**Kick-off: table-top prosthetic hand controlled by brain signals**

We are a start-up working toward a brain-controlled forearm prosthesis. People who have lost a hand need to try the control before we build anything they wear. I want an EEG-controlled left hand and forearm that stands on a table beside the user, with its headset and whatever equipment drives it. We need five sets a year, the first in trial users' hands soon, and we'll change things after every trial.

- Two commands are enough: close and open.
- Each digit bends at least 90 degrees, at 100 degrees a second.
- Thumb, index and middle finger together hold 100 g, on flat-sided things from a card to a 35 mm box. Ring or little finger alone carries 20 g.
- Users will touch the hand and be gripped by it. It must not hurt them, and it must open by itself when power fails or a helper hits the stop.
- It looks like an adult's hand: palm no wider than 90 mm, and no more than 450 mm from table to fingertip.
- The arm weighs at most 450 g, since a later version will be worn.
- It stands unaided on its elbow end, empty or holding its load.
- Other table equipment, apart from the headset, fits in 400 x 300 mm.
- Power comes from a 12 V mains adapter with a 5.5 x 2.1 mm barrel plug. No wire may join the wearer to the mains.
- Use is indoors, 15 to 30 °C, about 200 grips a session.

Cost matters a lot: this is a cheap product, and a clinic should be able to replace a worn finger with hand tools.

We have printers, a small mill and lathe, a laser cutter, a casting and bonding bench and an electronics bench. Local suppliers do sheet metal, machining, moulding, circuit boards, textiles and finishing.

**Design reasoning**

**What 100 g in a pinch asks for**

The object weighs 0.98 N. Say it hangs on friction alone, at two sides. With 0.8 between silicone and a dry object, each side needs 0.98 / (2 x 0.8) = 0.61 N of squeeze. The force is small. The harder demands are a grip that adapts to a card or a box, that cannot hurt, and that works from two commands.

**Soft fingers instead of hinged ones**

Hinged fingers with cords and small motors could give this force. But each finger needs hinges, a cord and a return spring, and the cords need something to share the pull between unequal fingers. A silicone finger bent by air does all of this in one body: equal pressure gives equal effort, and the rubber straightens it again.

A pleated finger bends at lower pressure, but its core can't be drawn out lengthwise. I choose a plain D-shaped tube, 16 mm wide and 13.5 deep with a 2 mm wall, cast straight round a half-round steel core.

Two additions turn swelling into bending. An aramid braid lies in 20 grooves at 3 mm pitch and keeps the tube from ballooning. A glass-cloth strip on the flat face keeps that face from stretching, so the round back lengthens and the finger curls. The braid runs to the tip and back, and its two passes cross on the strip, so the finger doesn't twist. It is flat, 1.2 mm wide, so as not to cut the rubber.

**Torque from air**

The chamber's area is 98 mm², and its centre lies 6.5 mm from the middle of the strip's thickness. At 100 kPa that gives 0.1 x 98 x 6.5 = 64 N mm. The rubber is estimated to take 75 N mm at 90 degrees, so a finger gets there at about 120 kPa. At the working 170 kPa, 108 - 75 = 33 N mm is left for gripping.

For ring or little finger, 20 g at the pad is 0.2 N x 64 mm = 13 N mm, well inside that. The pinch is estimated at 1.2 N on a card and 2.3 N on a 40 mm box, against the 0.61 N needed.

**Making thumb and fingers meet**

The thumb stands out of the palm, rising 22 degrees, and curls up against index and middle finger. Its root plug reaches 13 mm into the tube, where the fingers' plugs reach 5. It therefore bends from further out, over 46.5 mm instead of 54.5, which brings its pad under theirs. Each tip has a pad curved to 13 mm, whose middle looks 25 degrees toward the grasp. The pads meet when the fingers have curled about 103 degrees.

**One air line, two valves, off the arm**

Five separate channels would let fingers move singly, but need ten valves for a user who has two commands. One shared channel needs two. A normally closed valve admits air and a normally open one vents it, so without power the hand opens. The stop switch cuts pump and valves, with the same result.

Pump and valves weigh about 300 g. Added to an arm of 400 g they would break the 450 g limit, so they go in a tray on the table. Five 6 x 4 mm polyurethane tubes tie the arm to it. The price is that this air supply must shrink before anyone can wear the arm.

The five chambers hold 98 mm² x (4 x 54.5 + 46.5) mm = 26 ml, and the tubes add to that. A 12 l/min diaphragm pump is estimated to fill everything in 0.9 s. A relief valve opens at 180 kPa.

**Forearm, wrist and palm**

At five sets a year, with changes after each trial, a mould for hard plastic never pays. The arm is printed in PLA, which is stiff, cheap and far from softening at 30 °C.

A one-piece forearm would leave no way to clamp the tubes inside. It is split into front and back halves, joined by six M3 screws from behind. Its wall is 2 mm, growing to 3 at the foot. Bosses grow from it at 45 degrees, so they print upright without support. A 40 mm high arch, open below, lets the front half go on over tubes that are already plugged in.

The foot stands on a separate printed base plate, 82 x 96 mm and 6 thick, with a 2 mm step that fits inside the foot's wall. Two cable ties through the 7 mm holes in the foot hold it down. At the back the plate has a tongue, 50 mm wide and 35 long, for a bought screw clamp at the table's edge. The clamp comes in the box and isn't drawn.

The wrist is fixed. A printed ring is screwed and dowelled to the palm, and a rib inside the forearm lies in its V groove, so closing the halves locks the hand on. The palm is a shell about 3 mm thick with an open back. Supports come out there, and circlip pliers go in.

**Changing a finger**

Each root plug is cast round a turned brass nipple, because glue holds poorly on a bare tube. Its D-shaped shank sits in a matching socket and can't turn, and a circlip on the nipple holds it. To change a finger, undo the back cover's four screws, pull the tube off its barb and take off the clip.

The tip plug's bond sees at most 0.18 x 98 = 18 N on about 150 mm², or 0.12 MPa, before strip and thread take their share.

**The table unit**

The tray is PETG, which stands the warmth of motor and coils better than PLA. It carries pump, valves, filter, a driver board with the pressure sensor, and a bought single-board computer. The manifold is milled from aluminium bar, because its six G1/8 fittings are screwed in tight, and printed threads would strip or leak. The stop switch stands on its own desk at the front edge.

With the computer at full load the unit takes an estimated 3.1 A, and 6.9 A as the pump starts, so the adapter is an 8 A type.

**Headset and leads**

Three flat electrodes, five comb electrodes and two ear clips feed a bought eight-channel board. It runs on its own cell and sends by radio, so no wire reaches the mains. No wire runs inside the arm, only the air tubes do. A printed clamp grips them 112 mm above the table, so a tug on the table doesn't reach the fingers.

**Order of assembly**

The tray is fitted out first. The digits are cast, bonded and wound, then clipped into the palm, which already carries the wrist ring. The hand is laid in the back half of the forearm, the tubes are pushed on and clamped, and the back cover and front half close the arm. Its foot is then tied to the base plate. Last, the relief valve is set and the classifier is trained on the user.

**Check against the brief**

- Five a year: met. Printing and small machining need no tooling, and casting needs five small moulds.
- Open and close by thought: to be tested with each user.
- Bend of 90 degrees: missed by the thumb, met by calculation for the four fingers. The thumb stops just short when the hand closes empty, since its pad meets theirs at 103 x 46.5 / 54.5 = 88 degrees. With nothing in its way it would reach about 128. Before release, its root plug must reach less than 13 mm into the tube, so that more of the thumb bends; how much less has to be worked out together with the place where the pads meet, which shifts.
- 100 degrees a second: to be tested.
- 100 g pinch, card to 35 mm: to be tested. By friction the estimated margin is two on a card and more on thicker things, but the thumb lies underneath and also carries part of the weight.
- 20 g on ring or little finger: to be tested. In the plane of the bend 13 of 33 N mm are used at 90 degrees, but the splayed little finger also takes part of the weight sideways, where it is soft.
- Harmless grip: soft digits and a 180 kPa limit; to be tested with users.
- Opens without power or on stop: met. It also drops what it holds.
- Palm width: met, about 80 mm. Height: met, about 400 mm with the 6 mm base plate.
- Arm mass: estimated at 400 g; to be weighed.
- Stands unaided: to be tested with its tubes on, since their stiffness can push it. By weight alone it stands, but weakly. The legs stand 37 mm before the axis. With its load, a push of about 0.25 N at the fingers is estimated to tip the loose arm. A 100 x 100 x 2 mm steel foot would add 157 g and break the mass limit. So the arm is tied to a base plate that stays off its mass and is clamped to the table against the pull of a user who is gripped. The clamp is weakest against a backward pull, since it sits 18 mm inside the tongue's end: with an estimated 300 N it holds 300 x 18 / 400 = 13.5 N at the fingertips. If the pull is as hard forward, the two ties share 13.5 x 394 / 29 = 183 N, and each carries about 220 N. This hold is to be tested before any user touches the hand. A clamp is still an aid, and the brief wants the arm to stand without one. Whether it may stay must be asked of the buyer, whose answer isn't in yet; if not, the base plate must become heavier and reach further forward. While the plate isn't clamped, someone must steady the arm when handing it something in our own tests.
- Table space: met by air unit and base plate. The unit takes about 360 x 230 mm with its tubes and leads, not counting the mains adapter and the finger tubes' run to the arm. The arm's base plate shows 11 mm before the foot's legs and 38 behind the foot, which makes about 360 x 280 mm. The clamp sits on its tongue and hangs over the table's edge. The adapter must lie off the table, or a place for it within the 400 x 300 mm has to be found.
- 12 V barrel plug: met, with a 5.5 x 2.1 mm socket for 8 A against a peak of 6.9 A. The adapter's own plug must be rated for that peak too. No wire from wearer to mains: met.
- 15 to 30 °C: met by the arm, since PLA softens only near 55 °C. How warm motor and coils make the PETG tray in a 30 °C room is still to be measured; it softens at about 75 °C. 200 grips a session: to be tested, since the silicone's life is unknown.
- Finger changed with hand tools: met.
- Low cost: not costed. Parts and working hours for one set must be priced before release.

One of these changes is not yet in the model: it still has the thumb's 13 mm root plug.

Other weak spots remain. Fingers are soft sideways, and 100 g across the bend would sag one by about 10 mm. If the load tests show that this is too soft, their side walls must become thicker. They can't move singly. The computer's header has no key, so its plug must be checked before switching on. Before users get a set, the header needs a guard that lets the plug in only one way, which isn't drawn yet.

design.py (build123d, millimetres) builds the pieces and their assembly, and ends with product, the parts list, where each made piece names the folder of its shop programs. Its other words: bodies: what moves as one, the first standing still; joins: how the copies of a body hold; joints: a tree, each at 0 in the pose drawn; holds_by: the pair that keeps a setting, or hand, or load; cables: drawn only; order: each copy with the way it comes from, and how far; show: about six seconds of the product at work; beside: lies by the product; flexes: a piece that bends as the hinge; slings: cloth or cord fast to two bodies; in_place: wound, tied or threaded where it sits; yearly: how many are made in a year; spec: the ratings, loads, sizes and flows of such a product; drives: what moves each axis; tools: tool points with their payload. Part 1 of 3:

FILE: design.py
"""EEG-controlled soft prosthetic left hand: forearm, palm and five air-driven silicone digits, with its air unit and headset."""

import math
from functools import cache
from itertools import accumulate

from build123d import *


UP = (Align.CENTER, Align.CENTER, Align.MIN)
DOWN = (Align.CENTER, Align.CENTER, Align.MAX)
PLAY = 0.2  # a side, between printed pieces

# Fasteners: M3 cap screws, most of them in heat-set inserts
SCREW_D, SCREW_HEAD, SCREW_HOLE, SCREW_BORE = 3, 5.5, 3.6, 6.5
SCREW_LENGTH, SCREW_GRIP = 10, 5
INSERT_D, INSERT_LENGTH, INSERT_HOLE_DEPTH = 4, 5, 7
BOSS_D = 9.5
DOWEL_D, DOWEL_LENGTH, DOWEL_PLAY = 3, 10, 0.25

# Digit: z runs from the root to the tip through the middle of the chamber, and the flat face looks to -y
FINGER_LENGTH = 70
FINGER_WALL = 2
CHAMBER_R, CHAMBER_DEPTH = 6, 9.5  # the steel core: a half round with short straight sides
FINGER_R = CHAMBER_R + FINGER_WALL
FLOOR_Y = -CHAMBER_DEPTH / 2
ROUND_Y = CHAMBER_DEPTH / 2 - CHAMBER_R  # centre of the round back
FLAT_Y = FLOOR_Y - FINGER_WALL
FINGER_CORNER, CHAMBER_CORNER = 2, 1
ROOT_SPIGOT, TIP_SPIGOT, TIP_HEAD = 5, 4, 5
THUMB_ROOT_SPIGOT, THUMB_ROOT_BORE = 13, 5.5  # the thumb bends from further out, and so its pad comes under those of the fingers
NECK = 1.5  # on root collar and tip plug, for the ends of strip and thread
BODY_LENGTH = FINGER_LENGTH - TIP_HEAD - NECK
BEND_LENGTH = BODY_LENGTH - ROOT_SPIGOT - TIP_SPIGOT
PINCH_CURL, GRIP_CURL, FULL_CURL = 103, 150, 165  # of a finger: where the pads meet, and free at the working and at the relief pressure
POLE_Y, POLE_SHARE = FLAT_Y - 3, 0.55
TIP_DOME = [(0, 1), (2, 0.98), (4, 0.86), (5.5, 0.62)]  # height, share of the full section
PULP_R, PULP_Y = 13, 2.5  # the pad: a curved face that slopes from the flat side up to the tip
PULP_Z, PULP_TILT = NECK + TIP_HEAD - PULP_R, 25  # its middle looks so many degrees from the digit's axis toward the grasp
STRIP_W, STRIP_T = 12, 0.5
# The thread is a flat braid, so that it doesn't cut into the soft wall; a brushed film of silicone locks its turns
THREAD_W, THREAD_T, THREAD_PITCH, THREAD_TURNS = 1.2, 0.4, 3, 20  # two layers of 0.2 in each groove
THREAD_CORNER, THREAD_STEP_W = 1.7, 11.5  # it steps from turn to turn across the strip
GROOVE_W, GROOVE_DEPTH = THREAD_W + 0.1, 0.2  # on the floor; the sides are rounded
GROOVES = [BODY_LENGTH / 2 + (k - (THREAD_TURNS - 1) / 2) * THREAD_PITCH for k in range(THREAD_TURNS)]
BINDINGS = [end + side * k * GROOVE_W for end, side in ((THREAD_W / 2 - NECK, 1), (BODY_LENGTH + NECK - THREAD_W / 2, -1)) for k in range(2)]  # close turns at both ends
COLLAR_CORNER = 2.5
COLLAR_R, COLLAR_FLAT, COLLAR_H = FINGER_R + 0.4, FLAT_Y - 0.7, 5
SHANK_R, SHANK_FLAT, SHANK_H = CHAMBER_R + 0.8, FLOOR_Y - 0.8, 6
SOCKET_FLOOR = 3
SOCKET_WALL = 1.8
CLIP_SEAT = -(COLLAR_H + SHANK_H + SOCKET_FLOOR)
CLIP_ROOM = 12.5

# Air nipple, cast into the root plug
NIPPLE_D, NIPPLE_BORE, NIPPLE_STEM = 6, 2.5, 4
NIPPLE_FLANGE_D, NIPPLE_FLANGE = 7.5, (-3.5, -2)
NIPPLE_CHAMFER = 0.3
NIPPLE_TOP = ROOT_SPIGOT + 2  # the stem stands out of the plug, and its mouth stays clear of silicone and adhesive
CLIP_GROOVE, CLIP_SLOT = 5.7, 0.8  # groove for a DIN 471 circlip of 6
NIPPLE_SHOULDER = CLIP_SEAT - 2
BARB_D, BARB_ROOT, BARB_PITCH, BARB_NECK = 4.6, 3.8, 3, 2  # for 6 x 4 tube
NIPPLE_END = NIPPLE_SHOULDER - BARB_NECK - 2 * BARB_PITCH
CLIP_T, CLIP_LUG, CLIP_B, CLIP_HOLE, CLIP_WIDE, CLIP_GAP = 0.7, 2.7, 1.3, 1.2, 2.4, 1.5

# Roots of the digits: place, then lean toward the palm side, splay and twist.
THUMB_MOUNT = Location((-22, -45.5, 279), (67, 13, 96))
THUMB_TWIST = Rot(0, 0, 85)  # of the socket in its boss: the thumb's flat face looks at index and middle finger
DIGITS = {
    "index": Location((-21, -5, 338), (32, -12, 9)),
    "middle": Location((-0.5, -5, 337.5), (31, -5, 1)),
    "ring": Location((18.5, -4, 333), (16, 18, 0)),
    "little": Location((35.5, -2, 319), (-4, 45, 12)),
    "thumb": THUMB_MOUNT * THUMB_TWIST,
}
FINGERS = [root for name, root in DIGITS.items() if name != "thumb"]

PLATE_T, PLATE_W, PLATE_D, PLATE_CORNER, PLATE_STEP = 6, 82, 96, 15, 2  # base plate on the table, with a low step inside the foot's wall

# Forearm: height, half width, half depth; the palm side is -y
FOREARM = [(PLATE_T, 34, 45), (20, 35.5, 44), (40, 37.5, 42.5), (60, 38.5, 41), (80, 38, 38.5), (100, 36.5, 35), (120, 34, 30), (140, 33, 27), (160, 33, 25.5), (176, 32.5, 24.5), (192, 31.5, 23.5)]
FOREARM_WALL, FOOT_WALL, WALL_TAPER_H = 2, 3, 34  # the wall thickens toward the arch and the strap holes
SEAM = 0.5
ARCH = [(-20, 29, 34, 6), (-48, 45, 48, 16)]  # cut square to the wall: depth, width at the foot and at the top, corner
ARCH_H = 46  # above the table; open below, so that the front half goes on over the tubes; its legs stand 37 before the axis, under the grasp
STRAP_HOLE_D, STRAP_HOLE_Y, STRAP_HOLE_Z = 7, -8, 19
TONGUE_W, TONGUE_L, TONGUE_CORNER = 50, 35, 12  # at the base plate's back, for a clamp at the table's edge
TIE_W, TIE_T, TIE_LOOP, TIE_LOCK = 4.8, 1.3, 6, (4.5, 7.4, 6)  # cable ties round the foot's wall
TIE_REST, TIE_GROOVE = 2.5, 2  # a tie rests so far below the middle of its hole, and runs in a groove under the plate
ARM_TIES = [Location((32.5, STRAP_HOLE_Y, 0)), Location((-32.5, STRAP_HOLE_Y, 0), (0, 0, 180))]
PRY_NOTCH, PRY_Z = 2.5, 78
SCREW_ROWS = [(29.5, 34, 16), (29.5, 88, 14.5), (25.5, 160, 10)]  # half distance, height, and where the counterbore opens to the side
FOREARM_SCREWS = [(side * x, z) for x, z, _ in SCREW_ROWS for side in (-1, 1)]
PILOT_D, PILOT_H, PILOT_FLOAT = 6.4, 1.5, 0.5  # a cover's first pilot fits, and the others float
TUBE_PITCH = 7
CLAMP_Y, CLAMP_Z, CLAMP_H, CLAMP_W, CLAMP_T, CLAMP_SCREW_X = 12, 112, 10, 54, 12, 21.5  # strain relief
CLAMP_GROOVE = 5.5  # squeezes the 6 mm tube

# Wrist ring
WRIST_Z, WRIST_SLANT = 186, (4, 4, 0)
RING_TOP, RING_FOOT = 195, 170
RING_SPIGOT = (28.5, 20.5)  # half width and depth
RIB_Z, RIB_DEPTH, RIB_LAND = 176, 2, 1.5
WRIST_SLOT = (38, 13)  # the way for the five tubes
WRIST_SCREWS = [(x, y) for x in (-12, 12) for y in (-12, 12)]
WRIST_DOWELS = [(-23.5, 0), (23.5, 0)]
WRIST_FLOOR = 8

# Palm: height, thumb-side edge, other edge, back, front at the thenar bulge, at the hollow and at the heel, fullness
STUB = [(RING_TOP, -31.2, 31.2, 23.2, -23.2, -23.2, -23.2, 2), (203, -29.8, 29.8, 22.2, -22.2, -22.2, -22.2, 2), (211, -28.5, 28.5, 21.5, -21.5, -21.5, -21.5, 2),
        (221, -28.5, 28.5, 21, -21, -21, -21, 2.1), (233, -28, 28, 18.5, -20, -17.5, -19, 2.1)]
HAND = [
    (223, -31, 23, 17, -29, -12, -14, 3.2),
    (229, -31, 31, 20.5, -30, -19, -20, 3.2),
    (237, -32, 37, 21, -30, -19.5, -23, 3.2),
    (247, -33.5, 40.5, 21, -30, -18, -24, 3.2),
    (257, -36, 41, 20.5, -30.5, -17, -23, 3.2),
    (267, -39, 40.5, 20, -31, -16, -21, 3.2),
    (278, -40, 40, 19.5, -30, -15.5, -19, 3.2),
    (289, -38, 39.5, 19, -25, -15, -17.5, 3.3),
    (300, -33, 39.5, 18.7, -19, -15, -16.5, 3.5),
    (311, -30.5, 38.5, 18.2, -16, -16, -16, 3.7),
    (320, -29.5, 31, 17, -15, -15.5, -14.5, 3.7),
    (327, -29, 20, 15, -13.5, -13.5, -12.5, 3.7),
    (330.5, -28.5, 9, 12.5, -11, -11, -10, 3.7),
]
ROOM = [
    (RING_TOP + WRIST_FLOOR, -23.5, 23.5, 16.8, -16.8, -16.8, -16.8, 2),
    (208, -25, 25, 18, -18, -18, -18, 2),
    (215, -25.4, 25.4, 18.2, -18.2, -18.2, -18.2, 2),
    (223, -25.5, 25.5, 17.5, -18, -17, -17, 2.1),
    (233, -27.5, 29.5, 17, -23, -15.5, -17, 2.7),
    (245, -30, 36.5, 18, -26, -15, -21, 3.2),
    (257, -33, 38, 17.5, -26.5, -13.5, -20, 3.2),
    (268, -36, 37.5, 17, -27, -12.5, -18, 3.2),
    (279, -37, 37, 16.5, -25.5, -12, -16, 3.2),
    (289, -34.5, 36.5, 16, -21.5, -12, -14.5, 3.3),
    (299, -30, 35.5, 15.8, -16, -12, -13.5, 3.5),
    (308, -27.8, 29, 15.5, -13.5, -12.5, -13, 3.7),
    (317, -26.8, 17, 14.5, -12, -12.5, -12, 3.7),
]
THENAR_AT, HOLLOW_AT, HEEL_AT = 0.1, 0.5, 0.85  # shares of the width
OUTLINE_POINTS = 28
CREASES = [  # folds of the skin, each an arc through three points
    [(-17, -19.5, 222.5), (-7, -21.3, 214.7), (5, -23.3, 205.5)],  # slanting across the wrist
    [(-9, -21.8, 224.5), (-6, -21.6, 220), (-2, -22.8, 215.5)],  # beside it
    [(7.5, -22, 223.5), (13.5, -19.3, 226), (21, -19, 228)],  # under the heel
    [(16, -22.8, 233.5), (19.7, -22.6, 238.5), (22.5, -24, 244)],  # up the heel
    [(-31, -8.5, 316.5), (-28.5, -11.6, 311), (-27, -15, 306.5)],  # below the index finger
    [(-30.5, -1.5, 324), (-31.8, -3.5, 309.5), (-38.2, -1, 292.5)],  # down the edge, beside the cover's seam
    [(-32.3, -21.4, 250), (-27.2, -23.9, 238.5), (-25.1, -26.8, 227)],  # along the thenar bulge
]
CREASE_R = 1.8
COVER_Y, COVER_Z = 3, 225
COVER_STEP = (-26, 0, 323.5)  # its corner ends below the index finger's knuckle
KNUCKLE_ROOM_AT, KNUCKLE_ROOM, KNUCKLE_ROOM_H = (-3.5, 3, 314), (40, 21, 6), 9  # in the cover, where the tubes bend down from the nipples
COVER_SCREWS = [(-6.5, 304), (28, 280), (-23, 238), (23, 238)]
THUMB_BOSS_R, THUMB_BOSS_TURN = 14.5, 8  # over its six corners
THUMB_SEAT = -16  # the boss is bonded on a plinth of the palm
THUMB_BOSS = [(-COLLAR_H, 11.5), (-12, THUMB_BOSS_R), (THUMB_SEAT, THUMB_BOSS_R)]  # height, radius
THUMB_PLINTH = [(THUMB_SEAT, THUMB_BOSS_R), (-21, THUMB_BOSS_R), (-31, 9.5)]
THUMB_SPIGOT_R, THUMB_SPIGOT_FLAT = 9.5, 8  # its flat clocks the boss
THUMB_BORE_H = 13

# The air unit and the headset lie square to the table, on which the arm stands turned; their places are on the table
TABLE = Rot(0, 0, -24)
TUBE_D, TUBE_BORE = 6, 4  # blue polyurethane
HOSE_D, HOSE_BORE = 8, 5  # clear polyurethane
HOSE_BARB_D, BARB_LENGTH = 5.6, 7
TRAY = [(-104, -328), (-44, -328), (-20, -364), (24, -364), (48, -328), (130, -328), (165, -374), (232, -374), (232, -260), (148, -168), (54, -150), (4, -150), (-28, -182), (-104, -182)]
TRAY_FLOOR, TRAY_RIM, TRAY_WALL, TRAY_CORNER = 3, 6, 2, 10
POST_TOP, POST_D, SMALL_POST_D = 9, 8, 6.5
BOARD_SCREW_LENGTH = 6
PAD_T, PAD_ROOM = 3, 2  # foam tape under the clamps, free and squeezed
SMALL_SCREW_D, SMALL_SCREW_HEAD, SMALL_INSERT_D, SMALL_INSERT_LENGTH = 2.5, 4.5, 3.5, 5

# Manifold, with six G1/8 ports on one gallery
MANIFOLD = Location((27.5, -170, 8.5), (0, 12, 0))
MANIFOLD_W, MANIFOLD_D, MANIFOLD_L, MANIFOLD_EDGE = 18, 25, 64, 1
PORT_D, PORT_PITCH, PORT_THREAD, PORT_DRILL, PORT_DEPTH = 9.73, 0.907, 8, 8.8, 10  # 5.7 of full thread behind the tap's lead
GALLERY_D = 7.5
FIRST_PORT, PORT_STEP = 9, 12
MANIFOLD_SCREW_Y, MANIFOLD_THREAD, MANIFOLD_DRILL, MANIFOLD_GRIP = 8.5, 7, 9.5, 4
PORTS = {
    "supply": Location((-MANIFOLD_W / 2, 0, FIRST_PORT), (0, -90, 0)),
    "index": Location((0, MANIFOLD_D / 2, FIRST_PORT + PORT_STEP), (-90, 0, 0)),
    "middle": Location((MANIFOLD_W / 2, 0, FIRST_PORT + PORT_STEP), (0, 90, 0)),
    "thumb": Location((-MANIFOLD_W / 2, 0, FIRST_PORT + 2 * PORT_STEP), (0, -90, 0)),
    "ring": Location((MANIFOLD_W / 2, 0, FIRST_PORT + 3 * PORT_STEP), (0, 90, 0)),
    "little": Location((0, 0, MANIFOLD_L)),
}
FIT_HEX, FIT_HEX_H, FIT_BODY, FIT_H, FIT_COLLAR, FIT_THREAD, FIT_STOP = 12, 4, 11, 8, 3, 5, -2

# Two push-in tees: the front one carries the pump's pressure, the rear one its intake and the fingers' exhaust
TEE_PLACES, TEE_Z = [(67, -212), (76, -198)], 57.5
TEE_ARM, TEE_END_D, TEE_WAIST_D, TEE_INSERT = 27, 13, 10.5, 14
RELIEF_D, RELIEF_H, RELIEF_STUD, RELIEF_Z = 12, 10, 4, 6
FILTER = Pos(127, TEE_PLACES[1][1], TRAY_FLOOR)
FILTER_D, FILTER_H, FILTER_LID, FILTER_WALL = 44, 29, 7, 2
FILTER_PORT_Z = 8

# Pump, with its z along the motor and its ports on the head
PUMP = Location((196, -274, 25), (-90, 0, 0))
PUMP_HEAD_D, PUMP_HEAD_L, PUMP_MOTOR_D, PUMP_MOTOR_L = 42, 32, 36, 57
PUMP_PORTS = {"pressure": (-7, 10), "suction": (7, 10)}
PUMP_CLAMP_AT, PUMP_CLAMP_W, PUMP_CLAMP_WALL, PUMP_SCREW_X, PUMP_PAD_W = -52, 22, 3, 27, 20
PUMP_STOP_Y, PUMP_STOP_T = 14.5, 4
PUMP_TAG_X, PUMP_TAG_L = 13, 4
LEAD_HOLE_D, LEAD_HOLE_X, LEAD_HOLE_Y = 2, 2.5, -25  # the pump's leads are knotted behind these holes in its clamp

# Inlet and exhaust valves, face to face on a cross
CROSS = Pos(-86, -221, 11)
CROSS_HUB, VALVE_SPAN = 3, 25
VALVE_W, VALVE_H, VALVE_HEAD, VALVE_FRAME, VALVE_SHEET, VALVE_COIL_D = 15, 13, 12, 20, 1.2, 12
VALVES = [CROSS * Pos(0, -VALVE_SPAN, 0), CROSS * Pos(0, VALVE_SPAN, 0) * Rot(180, 0, 0)]
VALVE_BAR_X, VALVE_BAR_W, VALVE_SCREW_Y = 16, 10, 10

# Stop switch and pilot lamp: each 21 x 15, snapped into a cut-out of 19.2 x 13
SWITCH = Pos(2, -349, 27)  # it faces up, on a desk that stands free at the tray's front edge
LAMP = Location((52, -230, 19), (90, 0, 0))
DESK_WALL = 2.5
SWITCH_PANEL = 2
SWITCH_L = 21  # rim length, in front of the panel
SWITCH_W = 15  # rim width
SWITCH_RIM = 2  # rim thickness
SWITCH_CUT_L = 19.2  # cut-out length
SWITCH_CUT_W = 13  # cut-out width
SWITCH_PANEL_MIN = 0.8  # thinnest panel
SWITCH_PANEL_MAX = 3  # thickest panel
SWITCH_DEPTH = 12.5  # body depth behind the panel's front, without the tabs
SWITCH_TILT = 10  # tilt of the rocker to either side
SWITCH_TAB_W = 4.8  # width of the push-on tabs
SWITCH_TAB_L = 7.5  # length of the tabs
SWITCH_TABS = [[-3.5, 0], [3.5, 0]]  # tabs' places, x and y
SWITCH_WELL = (SWITCH_CUT_L - 2.3, SWITCH_CUT_W - 1.7, 4.6)  # for rocker or lens: length, width, depth behind the panel's front

# Driver board, about its middle; terminals give place, turn and number of poles
DRIVER = Pos(64, -289, POST_TOP)
DRIVER_L, DRIVER_W, DRIVER_T, DRIVER_CORNER, DRIVER_INSET = 104, 68, 1.6, 3, 4.5
DRIVER_HOLES = [(x * (DRIVER_L / 2 - DRIVER_INSET), y * (DRIVER_W / 2 - DRIVER_INSET)) for x in (-1, 1) for y in (-1, 1)]
TERMINAL_PITCH, TERMINAL_MOUTH_Z = 5.08, 4
TERMINALS = {"switch": ((1.5, 28), 180, 4), "pump": ((46, -2), 90, 2), "inlet": ((-46, 2), -90, 2), "exhaust": ((-46, 14), -90, 2)}
LEAD_SOCKET = (-32, -28)
JACK_AT, JACK_PEG_Y, JACK_PEG_HOLE = (34, -22), -9, 1.6  # barrel socket 5.5 x 2.1
SENSOR_AT, SENSOR_D, SENSOR_H, SENSOR_PORT_Z, SENSOR_PORT_Y = (-28, 24), 17.5, 8, 5, 13  # ported case 867B
SENSOR_W, SENSOR_EAR_SPAN, SENSOR_EAR_HOLE, SENSOR_EAR_T = 29.5, 23.1, 4, 3.4  # its ears are screwed through the board into the tray
SENSOR_EARS = [(side * SENSOR_EAR_SPAN / 2, 0) for side in (-1, 1)]
SENSOR_PINS, PIN_PITCH, SENSOR_PIN_Y, SENSOR_PIN_HOLE = 6, 2.54, -12.5, 1.1
SENSOR = DRIVER * Pos(*SENSOR_AT, DRIVER_T)

# Computer: 85 x 56, M2.5 holes on 58 x 49, about the middle of the holes
COMPUTER = Location((-42, -293, POST_TOP), (0, 0, 180))
COMPUTER_L, COMPUTER_W, COMPUTER_T, COMPUTER_PATTERN, COMPUTER_INSET = 85, 56, 1.4, (58, 49), 3.5
COMPUTER_HOLES = [(x * COMPUTER_PATTERN[0] / 2, y * COMPUTER_PATTERN[1] / 2) for x in (-1, 1) for y in (-1, 1)]
COMPUTER_END = COMPUTER_L - COMPUTER_PATTERN[0] / 2 - COMPUTER_INSET + 2
USB_Y, USB_Z, USB_PLUG = (-19, -1), 5.5, (12, 12, 4.5)  # type A: length, width, height
USB_GRIP = 0.06  # the socket's spring fingers
HEADER_H = 8.5
HEADER_PLUG_X = -7 * PIN_PITCH  # the middle of pins 1 to 12 of the 40-pin header, at the end away from the sockets

HEADSET = Pos(-172, -88, 0)
BAND_D, BAND_H, BAND_T, BAND_HOLE, BAND_HOLES = 165, 20, 1.5, 4, 24
BAND_STEP = 360 / BAND_HOLES
SNAP_D, SNAP_H, SNAP_TAIL = 13, 5, 14
FOREHEAD_HOLES, SCALP_HOLES = (-1, 0, 1), (-6, -9, 12, 9, 6)  # counted from the front
EAR_CLIPS = [Location((x, -46, 0), (0, 0, turn)) for x, turn in ((-44, -30), (44, 30))]
EAR_CLIP = (10, 24, 9)
EEG_SIZE, EEG_CORNER, EEG_T, EEG_CASE_H = 61, 14, 1.6, 18
EEG_HOLES = [(x * 22.5, y * 14) for x in (-1, 1) for y in (-1, 1)]
EEG_HEADER_Y, EEG_PINS, PIN_W, PIN_TAIL = -22, 11, 0.64, 1.4
CELL_SOCKET, CELL_NOTCH_W = (6, 6, 5), 20
# The cell lies in a pocket of its own, under a cover that keeps the board's pins off it; a foam pad holds it and lets it swell
CELL_T, CELL_W, CELL_L, CELL_Y, CELL_PLAY, CELL_WALL = 5, 30, 37, -4, 0.5, 1.6
CELL_POCKET = (CELL_W + 2 * CELL_PLAY, CELL_L + 2 * CELL_PLAY)
CELL_LEAD_X, CELL_LEAD_GAP = 7, 5
CELL_PAD, CELL_COVER_T = (20, 28), 1.2
EEG_POST_TOP, EEG_SPACER_H = TRAY_FLOOR + CELL_T + PAD_ROOM, SCREW_GRIP - EEG_T

# Ways of the tubes. Each digit's tube: through palm and wrist, from the clamp to the arch, and over the table
TUBE_ROW = ["thumb", "index", "middle", "ring", "little"]
TUBE_WAYS = {
    "thumb": ([(-21, 2, 255), (-12, 11, 234), (-14, 1, 198)], [(-14, 4, 72), (-14, -14, 47)],
        [(-1, -44, 32), (-11, -64, 21), (-32, -89, 11), (-56, -118, 7), (-77, -146, 12), (-86, -174, 22), (-72, -194, 33), (-46, -191, 41), (-20, -177, 45)]),
    "index": ([(-16, 9, 290), (-11, 4, 250), (-7, 0, 195)], [(-7, 4, 72), (-7, -14, 49)],
        [(9, -42, 37), (16, -80, 31), (22, -116, 29), (27, -132, 36), (35, -138, 51), (42, -131, 66), (46, -116, 71), (46, -102, 64), (43, -96, 50), (39, -102, 36), (35, -118, 29.5)]),  # a loop of slack
    "middle": ([(2.5, 10.5, 294), (-1, 2, 250), (0, 0, 195)], [(0, 4, 73), (0, -14, 49)],
        [(16, -39, 36), (30, -68, 24), (48, -98, 13), (73, -121, 8), (86, -148, 11), (74, -167, 19)]),
    "ring": ([(7, 2, 290), (6, 3, 250), (7, 0, 195)], [(7, 4, 72), (7, -14, 49)],
        [(23, -36, 37), (39, -66, 30), (64, -96, 23), (96, -119, 19), (107, -146, 25), (88, -167, 38)]),
    "little": ([(9, -5, 285), (10, -3, 250), (14, 0, 195)], [(14, 4, 72), (14, -14, 49)],
        [(30, -34, 38), (48, -66, 37), (70, -98, 35), (93, -120, 41), (107, -135, 55), (111, -145, 74), (101, -156, 93), (79, -166, 102), (54, -170, 98)]),
}
HOSE_WAYS = {
    "pressure": [(119, -215, 51), (135, -224, 35), (150, -232, 18), (174, -242, 12)],
    "suction": [(128, -202, 52), (147, -214, 36), (161, -224, 18), (186, -238, 10)],
    "filter": [(80, -198, 19)],
    "inlet": [(57, -214, 104), (35, -218, 107), (0, -232, 58), (-28, -243, 21)],
    "exhaust": [(64, -198, 106), (37, -198, 107), (4, -198, 58), (-27, -197, 21)],
    "supply": [(-118, -212, 10), (-120, -182, 8), (-92, -167, 7), (-45, -168, 10), (-15, -170, 22)],
    "sensor": [(-30, -221, 9), (15, -217, 11)],
}


def half_round(radius, flat, corner):
    """The D section of a digit: round at the back, flat toward the grasp."""
    with BuildSketch() as section:
        with Locations((0, ROUND_Y)):
            Circle(radius)
            Rectangle(2 * radius, radius, align=(Align.CENTER, Align.MAX))
        with Locations((0, flat)):
            Rectangle(3 * radius, 2 * radius, align=(Align.CENTER, Align.MAX), mode=Mode.SUBTRACT)
        fillet(section.vertices().group_by(Axis.Y)[0], corner)
    return section.sketch


def finger_section():
    return half_round(FINGER_R, FLAT_Y, FINGER_CORNER)


def neck_section():
    return half_round(FINGER_R - GROOVE_DEPTH, FLAT_Y, FINGER_CORNER)


def chamber_section():
    return half_round(CHAMBER_R, FLOOR_Y, CHAMBER_CORNER)


@cache
def finger_blank():
    """The finger's outside, with a groove for each turn of thread and a recess for the binding at each end."""
    under = FLAT_Y - FINGER_WALL
    with BuildPart() as groove:
        with BuildLine() as path:
            Line((FINGER_R, under), (FINGER_R, ROUND_Y))
            ThreePointArc((FINGER_R, ROUND_Y), (0, ROUND_Y + FINGER_R), (-FINGER_R, ROUND_Y))
            Line((-FINGER_R, ROUND_Y), (-FINGER_R, under))
        with BuildSketch(Plane((FINGER_R + GROOVE_DEPTH, under, 0), x_dir=(0, 0, 1), z_dir=(0, 1, 0))):
            SlotCenterToCenter(GROOVE_W, 4 * GROOVE_DEPTH)
        sweep(path=path.wire())
    with BuildSketch() as recess:
        Circle(2 * FINGER_R)
        add(half_round(FINGER_R - GROOVE_DEPTH, under, FINGER_CORNER), mode=Mode.SUBTRACT)
    with BuildPart() as blank:
        extrude(finger_section(), amount=BODY_LENGTH, dir=(0, 0, 1))
        for z in (0, BODY_LENGTH):
            extrude(Pos(0, 0, z) * recess.sketch, amount=2 * GROOVE_W - NECK, both=True, mode=Mode.SUBTRACT)
        with Locations(*[(0, 0, z) for z in GROOVES]):
            add(groove.part, mode=Mode.SUBTRACT)
    return blank.part


def make_finger():
    with BuildPart() as finger:
        add(finger_blank())
        extrude(chamber_section(), amount=BODY_LENGTH, dir=(0, 0, 1), mode=Mode.SUBTRACT)  # air chamber
    return finger.part


def make_limiting_strip():
    with BuildPart() as strip:
        with Locations((0, FLAT_Y, -NECK)):
            Box(STRIP_W, STRIP_T, BODY_LENGTH + 2 * NECK, align=(Align.CENTER, Align.MAX, Align.MIN))
    return strip.part


def make_winding():
    """One thread from root to tip and back: each turn lies square in its groove, and the two passes cross on the limiting strip, so that the digit doesn't twist."""
    radius, flat, turns = FINGER_R - GROOVE_DEPTH, FLAT_Y - STRIP_T, sorted(GROOVES + BINDINGS)
    side, half = THREAD_STEP_W / 2, THREAD_W / 2
    with BuildSketch() as hoop:
        add(half_round(radius + THREAD_T, flat - THREAD_T, THREAD_CORNER + THREAD_T))
        add(half_round(radius, flat, THREAD_CORNER), mode=Mode.SUBTRACT)
        with Locations((0, flat)):
            Rectangle(THREAD_STEP_W, 4 * THREAD_T, mode=Mode.SUBTRACT)
    with BuildPart() as winding:
        extrude([(Pos(0, 0, z - half) * hoop.sketch).face() for z in turns], amount=THREAD_W, dir=(0, 0, 1))
        with BuildSketch(Plane.XZ.offset(-flat)):
            for z, following in zip(turns, turns[1:]):
                Polygon((-side, z - half), (side, following - half), (side, following + half), (-side, z + half), align=None)
            mirror(about=Plane.YZ)
        extrude(amount=THREAD_T)
    return winding.part


def make_tip_plug():
    with BuildPart() as plug:
        head = half_round(COLLAR_R, COLLAR_FLAT, COLLAR_CORNER)
        loft([Pos(0, 0, NECK + z) * head.scale(share, about=(0, PULP_Y, 0)) for z, share in TIP_DOME])
        with Locations(Location((0, PULP_Y, PULP_Z), (0, 90, 0))):  # the pad
            Cylinder(PULP_R, 4 * COLLAR_R, mode=Mode.INTERSECT)
        extrude(neck_section(), amount=NECK, dir=(0, 0, 1))
        extrude(chamber_section(), amount=TIP_SPIGOT, dir=(0, 0, -1))
    return plug.part


def nipple_outline():
    """Radius and height round the nipple's outside, from the barbs to the stem."""
    barbs = [point for k in range(2) for point in ((BARB_ROOT / 2, NIPPLE_END + k * BARB_PITCH), (BARB_D / 2, NIPPLE_END + (k + 1) * BARB_PITCH))]
    neck, shank = NIPPLE_SHOULDER - BARB_NECK, NIPPLE_D / 2
    return barbs + [
        (BARB_ROOT / 2, neck), (BARB_ROOT / 2, NIPPLE_SHOULDER), (shank - NIPPLE_CHAMFER, NIPPLE_SHOULDER), (shank, NIPPLE_SHOULDER + NIPPLE_CHAMFER),
        (shank, CLIP_SEAT - CLIP_SLOT), (CLIP_GROOVE / 2, CLIP_SEAT - CLIP_SLOT), (CLIP_GROOVE / 2, CLIP_SEAT), (shank, CLIP_SEAT),
        (shank, NIPPLE_FLANGE[0]), (NIPPLE_FLANGE_D / 2, NIPPLE_FLANGE[0]), (NIPPLE_FLANGE_D / 2, NIPPLE_FLANGE[1]), (NIPPLE_STEM / 2, NIPPLE_FLANGE[1]), (NIPPLE_STEM / 2, NIPPLE_TOP)]


def make_air_nipple(bore=NIPPLE_BORE):
    with BuildPart() as nipple:
        with BuildSketch(Plane.XZ):
            Polygon((bore / 2, NIPPLE_END), *nipple_outline(), (bore / 2, NIPPLE_TOP), align=None)
        revolve(axis=Axis.Z)
    return nipple.part


def shank_section(grow=0):
    return half_round(SHANK_R + grow, SHANK_FLAT - grow, 1)


def root_plug_blank(spigot=ROOT_SPIGOT):
    with BuildPart() as blank:
        extrude(chamber_section(), amount=spigot, dir=(0, 0, 1))
        extrude(shank_section(), amount=COLLAR_H + SHANK_H, dir=(0, 0, -1))
    return blank.part


def thumb_root_plug_blank():
    with BuildPart() as blank:
        add(root_plug_blank(THUMB_ROOT_SPIGOT))
        with Locations((0, 0, ROOT_SPIGOT)):  # the air's way from the nipple to the chamber
            Cylinder(THUMB_ROOT_BORE / 2, THUMB_ROOT_SPIGOT, align=UP, mode=Mode.SUBTRACT)
    return blank.part


def make_root_collar():
    """The white ring at a digit's root; strip and thread are made fast on its neck."""
    with BuildPart() as collar:
        extrude(neck_section(), amount=NECK, dir=(0, 0, -1))
        extrude(Pos(0, 0, -COLLAR_H) * half_round(COLLAR_R, COLLAR_FLAT, COLLAR_CORNER), amount=COLLAR_H - NECK, dir=(0, 0, 1))
        extrude(shank_section(), amount=COLLAR_H, dir=(0, 0, -1), mode=Mode.SUBTRACT)
    return collar.part


def make_root_plug():
    with BuildPart() as plug:
        add(root_plug_blank())
        add(make_air_nipple(bore=0), mode=Mode.SUBTRACT)
    return plug.part


def make_thumb_root_plug():
    with BuildPart() as plug:
        add(thumb_root_plug_blank())
        add(make_air_nipple(bore=0), mode=Mode.SUBTRACT)
    return plug.part


def make_circlip():
    inner, across = CLIP_GROOVE / 2, CLIP_GAP / 2 + CLIP_WIDE / 2
    with BuildPart() as ring:
        with BuildSketch():
            with Locations((0, 0.2 * CLIP_B)):
                Circle(inner + 0.8 * CLIP_B)
            with Locations((-across, -0.6 * inner), (across, -0.6 * inner)):
                Rectangle(CLIP_WIDE, inner + CLIP_LUG, align=(Align.CENTER, Align.MAX))
            Circle(inner + CLIP_LUG, mode=Mode.INTERSECT)
            Circle(inner, mode=Mode.SUBTRACT)
            Rectangle(CLIP_GAP, inner + 2 * CLIP_LUG, align=(Align.CENTER, Align.MAX), mode=Mode.SUBTRACT)
            down = math.sqrt((inner + CLIP_LUG - CLIP_HOLE) ** 2 - across**2)
            with Locations((-across, -down), (across, -down)):
                Circle(CLIP_HOLE / 2, mode=Mode.SUBTRACT)
        extrude(amount=CLIP_T)
    return ring.part


def digit_socket(reach):
    """What a digit takes out of its holder: room for the collar, the D socket, the nipple's hole and room for the circlip."""
    with BuildPart() as socket:
        extrude(Pos(0, 0, -COLLAR_H) * half_round(COLLAR_R + PLAY, COLLAR_FLAT - PLAY, COLLAR_CORNER), amount=3 * COLLAR_H, dir=(0, 0, 1))
        extrude(Pos(0, 0, -COLLAR_H) * shank_section(PLAY / 2), amount=SHANK_H, dir=(0, 0, -1))
        Cylinder(NIPPLE_D / 2 + PLAY, -CLIP_SEAT, align=DOWN)
        with Locations((0, 0, -COLLAR_H - SHANK_H)):
            Cone(NIPPLE_D / 2 + PLAY, NIPPLE_D / 2 + PLAY + 0.6, 0.6, align=DOWN)  # lead-in
        with Locations((0, 0, CLIP_SEAT)):
            Cylinder(CLIP_ROOM / 2, reach, align=DOWN)
    return socket.part


def outline(z, left, right, back, thenar, hollow, heel, full):
    """A level section of the hand: a full oval whose front rises at the thenar bulge and the heel and sinks between them."""

    def ease(a, b, share):
        share = min(max(share, 0), 1)
        return a + (b - a) * share * share * (3 - 2 * share)

    points = []
    for k in range(OUTLINE_POINTS):
        turn = 2 * math.pi * (k / OUTLINE_POINTS + 0.25)
        reach = (abs(math.cos(turn)) ** full + abs(math.sin(turn)) ** full) ** (-1 / full)
        across, deep = (1 + reach * math.cos(turn)) / 2, reach * math.sin(turn)
        front = ease(ease(thenar, hollow, (across - THENAR_AT) / (HOLLOW_AT - THENAR_AT)), heel, (across - HOLLOW_AT) / (HEEL_AT - HOLLOW_AT))
        points.append((left + (right - left) * across, abs(deep) * (back if deep > 0 else front), z))
    return Face(Wire([Edge.make_spline(points, periodic=True, parameters=list(range(OUTLINE_POINTS + 1)))]))


def lofted(rows):
    with BuildPart() as body:
        loft([outline(*row) for row in rows])
    return body.part


@cache
def hand_shell():
    """Palm, wrist stub, thumb plinth and back of the hand as one hollow skin."""
    with BuildPart() as shell:
        add(lofted(HAND))
        add(lofted(STUB))
        add(THUMB_MOUNT * six_sided(THUMB_PLINTH))
        add(lofted(ROOM), mode=Mode.SUBTRACT)
    return shell.part


def from_back(x, y, z):
    """A place on a screw's axis, with its z toward the back of the arm."""
    return Location((x, y, z), (-90, 0, 0))


def socket_pad(grow=0):
    with BuildPart() as pad:
        extrude(Pos(0, 0, -COLLAR_H) * half_round(SHANK_R + SOCKET_WALL + grow, SHANK_FLAT - SOCKET_WALL - grow, 2.5), amount=SHANK_H + SOCKET_FLOOR + grow, dir=(0, 0, -1))
    return pad.part


def six_sided(rows):
    with BuildPart() as body:
        for z, radius in rows:
            with BuildSketch(Plane.XY.offset(z)):
                RegularPolygon(radius, 6, rotation=THUMB_BOSS_TURN)
        loft(ruled=True)
    return body.part


def thumb_spigot(less=0):
    with BuildPart() as spigot:
        with BuildSketch(Plane.XY.offset(THUMB_SEAT)):
            Circle(THUMB_SPIGOT_R - less)
            with Locations((0, less - THUMB_SPIGOT_FLAT)):
                Rectangle(2 * THUMB_SPIGOT_R, THUMB_SPIGOT_R, align=(Align.CENTER, Align.MAX), mode=Mode.SUBTRACT)
        extrude(amount=CLIP_SEAT - THUMB_SEAT - 2 * less)
    return spigot.part


def make_thumb_boss():
    with BuildPart() as boss:
        add(six_sided(THUMB_BOSS))
        add(THUMB_TWIST * digit_socket(10), mode=Mode.SUBTRACT)
        add(thumb_spigot(), mode=Mode.SUBTRACT)
    return boss.part


def make_palm():
    with BuildPart() as inside:  # bosses, trimmed to the skin
        with Locations(*[from_back(x, COVER_Y, z) for x, z in COVER_SCREWS]):
            Cylinder(BOSS_D / 2, 40, align=DOWN)
        with Locations(*[from_back(x + math.copysign(BOSS_D, x), COVER_Y, z) for x, z in COVER_SCREWS[1:]]):  # webs to the side walls
            Box(2 * BOSS_D, BOSS_D, 40, align=DOWN)
        add(hand_core(), mode=Mode.INTERSECT)
    with BuildPart() as palm:
        add(hand_shell())
        with Locations((0, COVER_Y, COVER_Z)):  # opening for the back cover
            Box(100, 40, 120, align=(Align.CENTER, Align.MIN, Align.MIN), mode=Mode.SUBTRACT)
        add(inside.part)
        with Locations(*FINGERS):
            add(socket_pad())
            add(digit_socket(10), mode=Mode.SUBTRACT)
            with Locations((0, 0, CLIP_SEAT)):  # way for the circlip pliers, from the open back
                Box(CLIP_ROOM - 4, CLIP_ROOM, 10, align=(Align.CENTER, Align.MIN, Align.MAX), mode=Mode.SUBTRACT)
        with Locations(DIGITS["little"] * Pos(0, 0, -COLLAR_H)):  # a flat for its collar, which lies across the cover's seam
            with Locations((-SHANK_R, 0)):
                Box(3 * SHANK_R, 4 * COLLAR_R, 3 * COLLAR_H, align=(Align.MIN, Align.CENTER, Align.MIN), mode=Mode.SUBTRACT)
        with Locations(THUMB_MOUNT):
            add(thumb_spigot(less=PLAY))
            with Locations((0, 0, CLIP_SEAT)):
                Cylinder(CLIP_ROOM / 2, THUMB_BORE_H, align=DOWN, mode=Mode.SUBTRACT)
                with Locations((0, 0, -THUMB_BORE_H)):
                    Cone(CLIP_ROOM / 4, CLIP_ROOM / 2, 8, align=DOWN, mode=Mode.SUBTRACT)
            with Locations(Location((0, -2, THUMB_SEAT - 1), (-20, 0, 0))):  # way for the circlip pliers, slanting past the side wall
                Cylinder(CLIP_ROOM / 3, THUMB_BORE_H + 4, align=DOWN, mode=Mode.SUBTRACT)
        for crease in CREASES:
            with BuildLine() as fold:
                ThreePointArc(*crease)
            with BuildSketch(Plane(fold.line @ 0, z_dir=fold.line % 0)):
                Circle(CREASE_R)
            sweep(path=fold.line, mode=Mode.SUBTRACT)
        add(pilot_holes([from_back(x, COVER_Y, z) for x, z in COVER_SCREWS]), mode=Mode.SUBTRACT)
        with BuildSketch(Plane.XY.offset(RING_TOP)):
            SlotOverall(*WRIST_SLOT)
        extrude(amount=WRIST_FLOOR + 1, mode=Mode.SUBTRACT)
        with Locations(*[(x, y, RING_TOP) for x, y in WRIST_SCREWS]):
            Cylinder(INSERT_D / 2, WRIST_FLOOR + 1, align=UP, mode=Mode.SUBTRACT)
        with Locations(*[(x, y, RING_TOP) for x, y in WRIST_DOWELS]):
            Cylinder(DOWEL_D / 2 + DOWEL_PLAY, DOWEL_LENGTH / 2 + 0.5, align=UP, mode=Mode.SUBTRACT)
            Cone(DOWEL_D / 2 + DOWEL_PLAY + 0.5, DOWEL_D / 2 + DOWEL_PLAY, 0.5, align=UP, mode=Mode.SUBTRACT)
    return palm.part


@cache
def hand_core():
    """The room inside the hand, grown half a wall into the skin."""
    return lofted([(z, left - 1.2, right + 1.2, back + 1.2, thenar - 1.2, hollow - 1.2, heel - 1.2, full) for z, left, right, back, thenar, hollow, heel, full in ROOM])


def pilot_holes(faces):
    """In each boss's face: the recess for the other half's pilot, and under it the insert's hole."""
    with BuildPart() as holes:
        for k, face in enumerate(faces):
            with Locations(face):
                Cylinder(PILOT_D / 2 + (PILOT_FLOAT if k else PLAY), PILOT_H, align=DOWN)
                Cylinder(INSERT_D / 2, PILOT_H + INSERT_HOLE_DEPTH, align=DOWN)
    return holes.part


def pilot():
    with BuildPart() as spigot:
        Cylinder(PILOT_D / 2, PILOT_H, align=DOWN)
        chamfer(spigot.edges().sort_by(Axis.Z)[0], 0.4)
    return spigot.part


def screw_hole():
    """Through a pilot and its boss, counterbored from outside."""
    with BuildPart() as hole:
        Cylinder(SCREW_HOLE / 2, 4 * SCREW_GRIP)
        with Locations((0, 0, SCREW_GRIP - PILOT_H)):
            Cylinder(SCREW_BORE / 2, 40, align=UP)
    return hole.part


def make_back_cover():
    screws = [from_back(x, COVER_Y, z) for x, z in COVER_SCREWS]
    with BuildPart() as bosses:
        with Locations(*screws):
            Cylinder(BOSS_D / 2, 30, align=UP)
        add(hand_core(), mode=Mode.INTERSECT)
    with BuildPart() as cover:
        add(hand_shell())
        with Locations((0, COVER_Y + SEAM, COVER_Z + SEAM)):
            Box(100, 40, 120, align=(Align.CENTER, Align.MIN, Align.MIN), mode=Mode.INTERSECT)
        with Locations(COVER_STEP):
            Box(20, 40, 20, align=(Align.MAX, Align.MIN, Align.MIN), mode=Mode.SUBTRACT)
        add(bosses.part)
        with Locations(*FINGERS):
            add(socket_pad(grow=SEAM), mode=Mode.SUBTRACT)
            add(digit_socket(10), mode=Mode.SUBTRACT)
        with Locations(DIGITS["little"]):
            add(digit_socket(14), mode=Mode.SUBTRACT)
        with BuildSketch(Plane(origin=KNUCKLE_ROOM_AT)):
            RectangleRounded(*KNUCKLE_ROOM)
        extrude(amount=KNUCKLE_ROOM_H, mode=Mode.SUBTRACT)
        with Locations(*screws):
            add(pilot())
            add(screw_hole(), mode=Mode.SUBTRACT)
    return cover.part


def oval(rows, less=0):
    """A smooth body through level ellipses: height, half width, half depth."""
    with BuildPart() as body:
        for z, wide, deep in rows:
            with BuildSketch(Plane.XY.offset(z)):
                Ellipse(wide - less, deep - less)
        loft()
    return body.part


def wrist_seam(lift=0):
    return Location((0, 0, WRIST_Z + lift), WRIST_SLANT)


def ring_spigot(grow=0, top=RING_TOP):
    """The ring's oval spigot, with the V groove that the forearm's rib lies in."""
    wide, deep = (size + grow for size in RING_SPIGOT)
    steps = [(RING_FOOT - grow, 0), (RIB_Z - RIB_LAND / 2 - RIB_DEPTH, 0), (RIB_Z - RIB_LAND / 2, RIB_DEPTH), (RIB_Z + RIB_LAND / 2, RIB_DEPTH), (RIB_Z + RIB_LAND / 2 + RIB_DEPTH, 0), (top, 0)]
    with BuildPart() as spigot:
        for z, less in steps:
            with BuildSketch(Plane.XY.offset(z)):
                Ellipse(wide - less, deep - less)
        loft(ruled=True)
    return spigot.part


def make_wrist_ring():
    with BuildPart() as ring:
        add(oval([FOREARM[-2], (RING_TOP, STUB[0][2], STUB[0][3])]))
        with Locations(wrist_seam()):
            Box(100, 100, 40, align=DOWN, mode=Mode.SUBTRACT)
        add(ring_spigot(top=RING_TOP - 1))
        with BuildSketch(Plane.XY.offset(RING_TOP)):
            SlotOverall(*WRIST_SLOT)
        extrude(amount=RING_FOOT - RING_TOP, mode=Mode.SUBTRACT)
        with BuildSketch(Plane.XY.offset(RING_TOP - 2 * SCREW_GRIP)):  # hollow below the screws' floor
            Ellipse(*(size - RIB_DEPTH - FOREARM_WALL for size in RING_SPIGOT))
        extrude(amount=RING_FOOT - RING_TOP, mode=Mode.SUBTRACT)
        with Locations(*[Location((x, y, RING_TOP - PILOT_H), (180, 0, 0)) for x, y in WRIST_SCREWS]):
            add(screw_hole(), mode=Mode.SUBTRACT)
        with Locations(*[(x, y, RING_TOP) for x, y in WRIST_DOWELS]):
            Cylinder(DOWEL_D / 2 + PLAY / 2, DOWEL_LENGTH / 2, align=DOWN, mode=Mode.SUBTRACT)
    return ring.part


@cache
def forearm_shell():
    """Both halves of the forearm as one wall, with the seat for the wrist ring."""
    thicker = [(FOOT_WALL - FOREARM_WALL) * max(1 - (z - PLATE_T) / WALL_TAPER_H, 0) for z, _, _ in FOREARM]
    with BuildPart() as room:
        add(oval([(z, wide - more, deep - more) for (z, wide, deep), more in zip(FOREARM, thicker)], FOREARM_WALL))
        for z, more in ((RING_FOOT - PLAY / 2, PLAY / 2), (0, RING_FOOT / 2)):  # a slope leads in under the ring's seat
            with BuildSketch(Plane.XY.offset(z)):
                Ellipse(*(size + more for size in RING_SPIGOT))
        loft(ruled=True, mode=Mode.INTERSECT)
    with BuildPart() as shell:
        add(oval(FOREARM))
        add(room.part, mode=Mode.SUBTRACT)
        add(ring_spigot(grow=PLAY / 2), mode=Mode.SUBTRACT)
        with Locations(wrist_seam(-PLAY)):
            Box(100, 100, 40, align=UP, mode=Mode.SUBTRACT)
        with Locations(*[Location((x, 0, PRY_Z), (45, 0, 0)) for x in (-FOREARM[4][1], FOREARM[4][1])]):
            Box(PRY_NOTCH, PRY_NOTCH, PRY_NOTCH, mode=Mode.SUBTRACT)
    return shell.part


def forearm_bosses(side):
    """Screw bosses on that side of the seam, each on a 45 degree corbel from the wall."""
    with BuildPart() as bosses:
        for x, z in FOREARM_SCREWS:
            out, half = math.copysign(1, x), BOSS_D / 2
            with BuildSketch(Plane.XZ):
                with Locations((x, z)):
                    Circle(half)
                    corner = (-out * half / math.sqrt(2), -half / math.sqrt(2))
                    points = [corner, (corner[0] + out * 15, corner[1] - 15), (corner[0] + out * 15, half), (0, half)]
                    Polygon(*points[:: int(out)], align=None)
            extrude(amount=-side * 40)
        add(oval(FOREARM, FOREARM_WALL / 2), mode=Mode.INTERSECT)
    return bosses.part


def forearm_half(side):
    with BuildPart() as half:
        add(forearm_shell())
        with Locations((0, side * (SEAM / 2 + 25), 0)):
            Box(100, 50, 400, mode=Mode.INTERSECT)
        add(forearm_bosses(side))
    return half.part


def make_forearm_front():
    with BuildPart() as front:
        add(forearm_half(-1))
        for y, foot, top, corner in ARCH:  # the tubes leave here
            with BuildSketch(Plane.XZ.offset(-y)) as arch:
                Polygon((-foot / 2, 0), (foot / 2, 0), (top / 2, ARCH_H), (-top / 2, ARCH_H), align=None)
                fillet(arch.vertices().group_by(Axis.Y)[-1], corner)
        loft(ruled=True, mode=Mode.SUBTRACT)
        with Locations(Location((0, STRAP_HOLE_Y, STRAP_HOLE_Z), (0, 90, 0))):
            Cylinder(STRAP_HOLE_D / 2, 100, mode=Mode.SUBTRACT)
        add(pilot_holes([from_back(x, 0, z) for x, z in FOREARM_SCREWS]), mode=Mode.SUBTRACT)
    return front.part


def tube_grooves():
    with BuildPart() as grooves:
        with GridLocations(TUBE_PITCH, 1, len(DIGITS), 1):
            Cylinder(CLAMP_GROOVE / 2, 8 * CLAMP_H)
    return grooves.part


def make_forearm_back():
    with BuildPart() as saddle:  # the tubes are clamped on it
        with BuildSketch(Plane.YZ):
            foot = CLAMP_Z - CLAMP_H / 2
            Polygon((CLAMP_Y, foot), (CLAMP_Y + 30, foot - 30), (CLAMP_Y + 30, foot + CLAMP_H), (CLAMP_Y, foot + CLAMP_H), align=None)
        extrude(amount=CLAMP_W, both=True)
        add(oval(FOREARM, FOREARM_WALL / 2), mode=Mode.INTERSECT)
        with Locations((0, CLAMP_Y, CLAMP_Z)):
            add(tube_grooves(), mode=Mode.SUBTRACT)
    with BuildPart() as back:
        add(forearm_half(1))
        add(saddle.part)
        with Locations(*[from_back(x, 0, z) for x, z in FOREARM_SCREWS]):
            add(pilot())
            add(screw_hole(), mode=Mode.SUBTRACT)
        with Locations(*[from_back(side * (x + SCREW_BORE / 2), y, z) for x, z, y in SCREW_ROWS for side in (-1, 1)]):
            Box(SCREW_BORE - 1, SCREW_BORE - 1, 20, align=UP, mode=Mode.SUBTRACT)
        with Locations(*[from_back(x, CLAMP_Y, CLAMP_Z) for x in (-CLAMP_SCREW_X, CLAMP_SCREW_X)]):
            Cylinder(INSERT_D / 2, INSERT_HOLE_DEPTH, align=UP, mode=Mode.SUBTRACT)
    return back.part

def make_tube_clamp():
    with BuildPart() as clamp:
        Box(CLAMP_W, CLAMP_T, CLAMP_H, align=(Align.CENTER, Align.MAX, Align.CENTER))
        chamfer(clamp.edges().filter_by(Axis.Y), 1.5)
        add(tube_grooves(), mode=Mode.SUBTRACT)
        with Locations(*[Location((x, -PILOT_H, 0), (90, 0, 0)) for x in (-CLAMP_SCREW_X, CLAMP_SCREW_X)]):
            add(screw_hole(), mode=Mode.SUBTRACT)
    return clamp.part


def make_base_plate():
    """Under the foot, whose wall stands round its low step; the ties run under a bar at each side."""
    with BuildPart() as plate:
        with BuildSketch(Plane.XY.offset(-PLATE_T)):
            RectangleRounded(PLATE_W, PLATE_D, PLATE_CORNER)
            with Locations((0, PLATE_D / 2)):
                RectangleRounded(TONGUE_W, 2 * TONGUE_L, TONGUE_CORNER)
        extrude(amount=PLATE_T)
        with BuildSketch():
            Ellipse(*(size - FOOT_WALL - 2 * PLAY for size in FOREARM[0][1:]))
        extrude(amount=PLATE_STEP)
        with Locations(*ARM_TIES):
            Box(TIE_LOOP + 2 * TIE_T + 2 * PLAY, TIE_W + 2 * PLAY, 4 * PLATE_T, mode=Mode.SUBTRACT)
            Box(TIE_LOOP - 2 * PLAY, TIE_W + 2 * PLAY, PLATE_T - TIE_GROOVE, align=DOWN)
    return plate.part


def make_arm_tie():
    top, bottom = STRAP_HOLE_Z - TIE_REST, TIE_GROOVE
    with BuildPart() as tie:
        with BuildSketch(Plane.XZ):
            with Locations((0, (top + bottom) / 2)):
                RectangleRounded(TIE_LOOP + 2 * TIE_T, top - bottom + 2 * TIE_T, TIE_T)
                Rectangle(TIE_LOOP, top - bottom, mode=Mode.SUBTRACT)
        extrude(amount=TIE_W / 2, both=True)
        with Locations((TIE_LOOP / 2, 0, (top + PLATE_T) / 2)):  # its lock, outside the foot and above the plate
            Box(*TIE_LOCK, align=(Align.MIN, Align.CENTER, Align.CENTER))
    return tie.part


def barb(d, bore, length=BARB_LENGTH):
    """A hose tail along z, of two cones."""
    with BuildPart() as tail:
        Cylinder(bore / 2 - 0.1, length, align=UP)
        with Locations((0, 0, length - BARB_PITCH), (0, 0, length - 2 * BARB_PITCH)):
            Cone(d / 2, bore / 2 - 0.1, BARB_PITCH, align=UP)
    return tail.part


def make_manifold():
    with BuildPart() as manifold:
        with BuildSketch():
            RectangleRounded(MANIFOLD_W, MANIFOLD_D, MANIFOLD_EDGE)
        extrude(amount=MANIFOLD_L)
        with Locations(PORTS["little"]):
            Cylinder(GALLERY_D / 2, MANIFOLD_L - FIRST_PORT + 1, align=DOWN, mode=Mode.SUBTRACT)
        with Locations(*PORTS.values()):
            Cylinder(PORT_D / 2, PORT_THREAD, align=DOWN, mode=Mode.SUBTRACT)
            Cylinder(PORT_DRILL / 2, PORT_DEPTH, align=DOWN, mode=Mode.SUBTRACT)
        with Locations((0, -MANIFOLD_SCREW_Y), (0, MANIFOLD_SCREW_Y)):
            Cylinder(SCREW_D / 2, MANIFOLD_THREAD, align=UP, mode=Mode.SUBTRACT)
            Cylinder((SCREW_D - 0.5) / 2, MANIFOLD_DRILL, align=UP, mode=Mode.SUBTRACT)
    return manifold.part


def make_fitting():
    with BuildPart() as body:
        Cylinder(FIT_BODY / 2, FIT_H, align=UP)
        chamfer(body.faces().sort_by(Axis.Z)[-1].edges(), 0.6)
        with BuildSketch():
            RegularPolygon(FIT_HEX / 2, 6, major_radius=False)
        extrude(amount=FIT_HEX_H)
        Cylinder(PORT_D / 2, FIT_THREAD, align=DOWN)
        chamfer(body.faces().sort_by(Axis.Z)[0].edges(), 0.5)
        Cylinder(TUBE_BORE / 2, 4 * FIT_H, mode=Mode.SUBTRACT)
        with Locations((0, 0, FIT_H)):
            Cylinder(TUBE_D / 2, FIT_H - FIT_STOP, align=DOWN, mode=Mode.SUBTRACT)
            Cylinder(TUBE_D / 2 + 1, FIT_COLLAR, align=DOWN, mode=Mode.SUBTRACT)
    return body.part


def make_fitting_collar():
    with BuildPart() as collar:
        with Locations((0, 0, FIT_H)):
            Cylinder(TUBE_D / 2 + 1, 2 * FIT_COLLAR)
        with Locations((0, 0, FIT_H + 1)):
            Cylinder(FIT_BODY / 2, FIT_COLLAR - 1, align=UP)
        chamfer(collar.faces().sort_by(Axis.Z)[-1].edges(), 0.4)
        Cylinder(TUBE_D / 2 + 0.1, 4 * FIT_H, mode=Mode.SUBTRACT)
    return collar.part


def make_tee():
    arms = (Rot(0, 0, 0), Rot(180, 0, 0), Rot(0, 90, 0))
    with BuildPart() as arm:
        with BuildSketch(Plane.XZ):
            waist, end = TEE_WAIST_D / 2, TEE_END_D / 2
            Polygon((0, 0), (waist, 0), (waist, 11), (end, 13), (end, TEE_ARM - 4), (waist, TEE_ARM - 3.5), (waist, TEE_ARM - 2), (end, TEE_ARM - 2), (end, TEE_ARM), (0, TEE_ARM), align=None)
        revolve(axis=Axis.Z)
    with BuildPart() as tee:
        with Locations(*arms):
            add(arm.part)
        Box(TEE_END_D - 1, TEE_END_D - 1, TEE_END_D + 2)
        with Locations(*arms):
            Cylinder(HOSE_BORE / 2, TEE_ARM, align=UP, mode=Mode.SUBTRACT)
            with Locations((0, 0, TEE_ARM)):
                Cylinder(HOSE_D / 2, TEE_INSERT, align=DOWN, mode=Mode.SUBTRACT)
    return tee.part


def make_relief_valve():
    with BuildPart() as valve:
        Cylinder(RELIEF_D / 2, RELIEF_H, align=UP)
        chamfer(valve.faces().sort_by(Axis.Z)[-1].edges(), 1)
        Cylinder(SCREW_D / 2, RELIEF_STUD, align=DOWN)
        with Locations((0, 0, RELIEF_H)):
            add(barb(HOSE_BARB_D, HOSE_BORE))
            Cylinder(1.5, BARB_LENGTH, align=UP, mode=Mode.SUBTRACT)
        with Locations(Location((RELIEF_D / 2 - 1, 0, RELIEF_H / 2), (0, 90, 0))):  # vent
            Cylinder(1.5, 2, align=UP, mode=Mode.SUBTRACT)
    return valve.part


def make_filter_bowl():
    with BuildPart() as bowl:
        Cylinder(FILTER_D / 2, FILTER_H - FILTER_WALL, align=UP)
        with Locations(Location((1 - FILTER_D / 2, 0, FILTER_PORT_Z), (0, -90, 0))):
            add(barb(HOSE_BARB_D, HOSE_BORE, BARB_LENGTH + 1))
            Cylinder(1.5, 3 * BARB_LENGTH, mode=Mode.SUBTRACT)
        with Locations((0, 0, FILTER_WALL)):
            Cylinder(FILTER_D / 2 - FILTER_WALL, FILTER_H, align=UP, mode=Mode.SUBTRACT)
    return bowl.part


def make_filter_lid():
    with BuildPart() as lid:
        with Locations((0, 0, FILTER_H)):
            Cylinder(FILTER_D / 2 + 1.5, FILTER_LID, align=DOWN)
            fillet(lid.faces().sort_by(Axis.Z)[-1].edges(), 1.5)
            with PolarLocations(FILTER_D / 6, 6):
                Cylinder(1, 2 * FILTER_LID, mode=Mode.SUBTRACT)  # air comes in here
        Cylinder(FILTER_D / 2, FILTER_H - FILTER_WALL, align=UP, mode=Mode.SUBTRACT)
    return lid.part


def make_filter_foam():
    with BuildPart() as foam:
        with Locations((0, 0, FILTER_H - FILTER_WALL)):
            Cylinder(FILTER_D / 2 - FILTER_WALL, FILTER_LID + 3, align=DOWN)
    return foam.part


def make_pump_head():
    with BuildPart() as head:
        Cylinder(PUMP_HEAD_D / 2, PUMP_HEAD_L, align=DOWN)
        chamfer(head.edges().filter_by(GeomType.CIRCLE), 1)
        with Locations(*PUMP_PORTS.values()):
            add(barb(HOSE_BARB_D, HOSE_BORE))
            Cylinder(1.5, 2 * BARB_LENGTH, mode=Mode.SUBTRACT)
    return head.part


def make_pump_motor():
    with BuildPart() as motor:
        with Locations((0, 0, -PUMP_HEAD_L)):
            Cylinder(PUMP_MOTOR_D / 2, PUMP_MOTOR_L, align=DOWN)
        fillet(motor.faces().sort_by(Axis.Z)[0].edges(), 1.5)
        with Locations((0, 0, -PUMP_HEAD_L - PUMP_MOTOR_L)):
            Cylinder(6.5, 3.5, align=DOWN)
            with Locations((-PUMP_TAG_X, 0), (PUMP_TAG_X, 0)):
                Box(0.5, 3, PUMP_TAG_L, align=DOWN)
    return motor.part
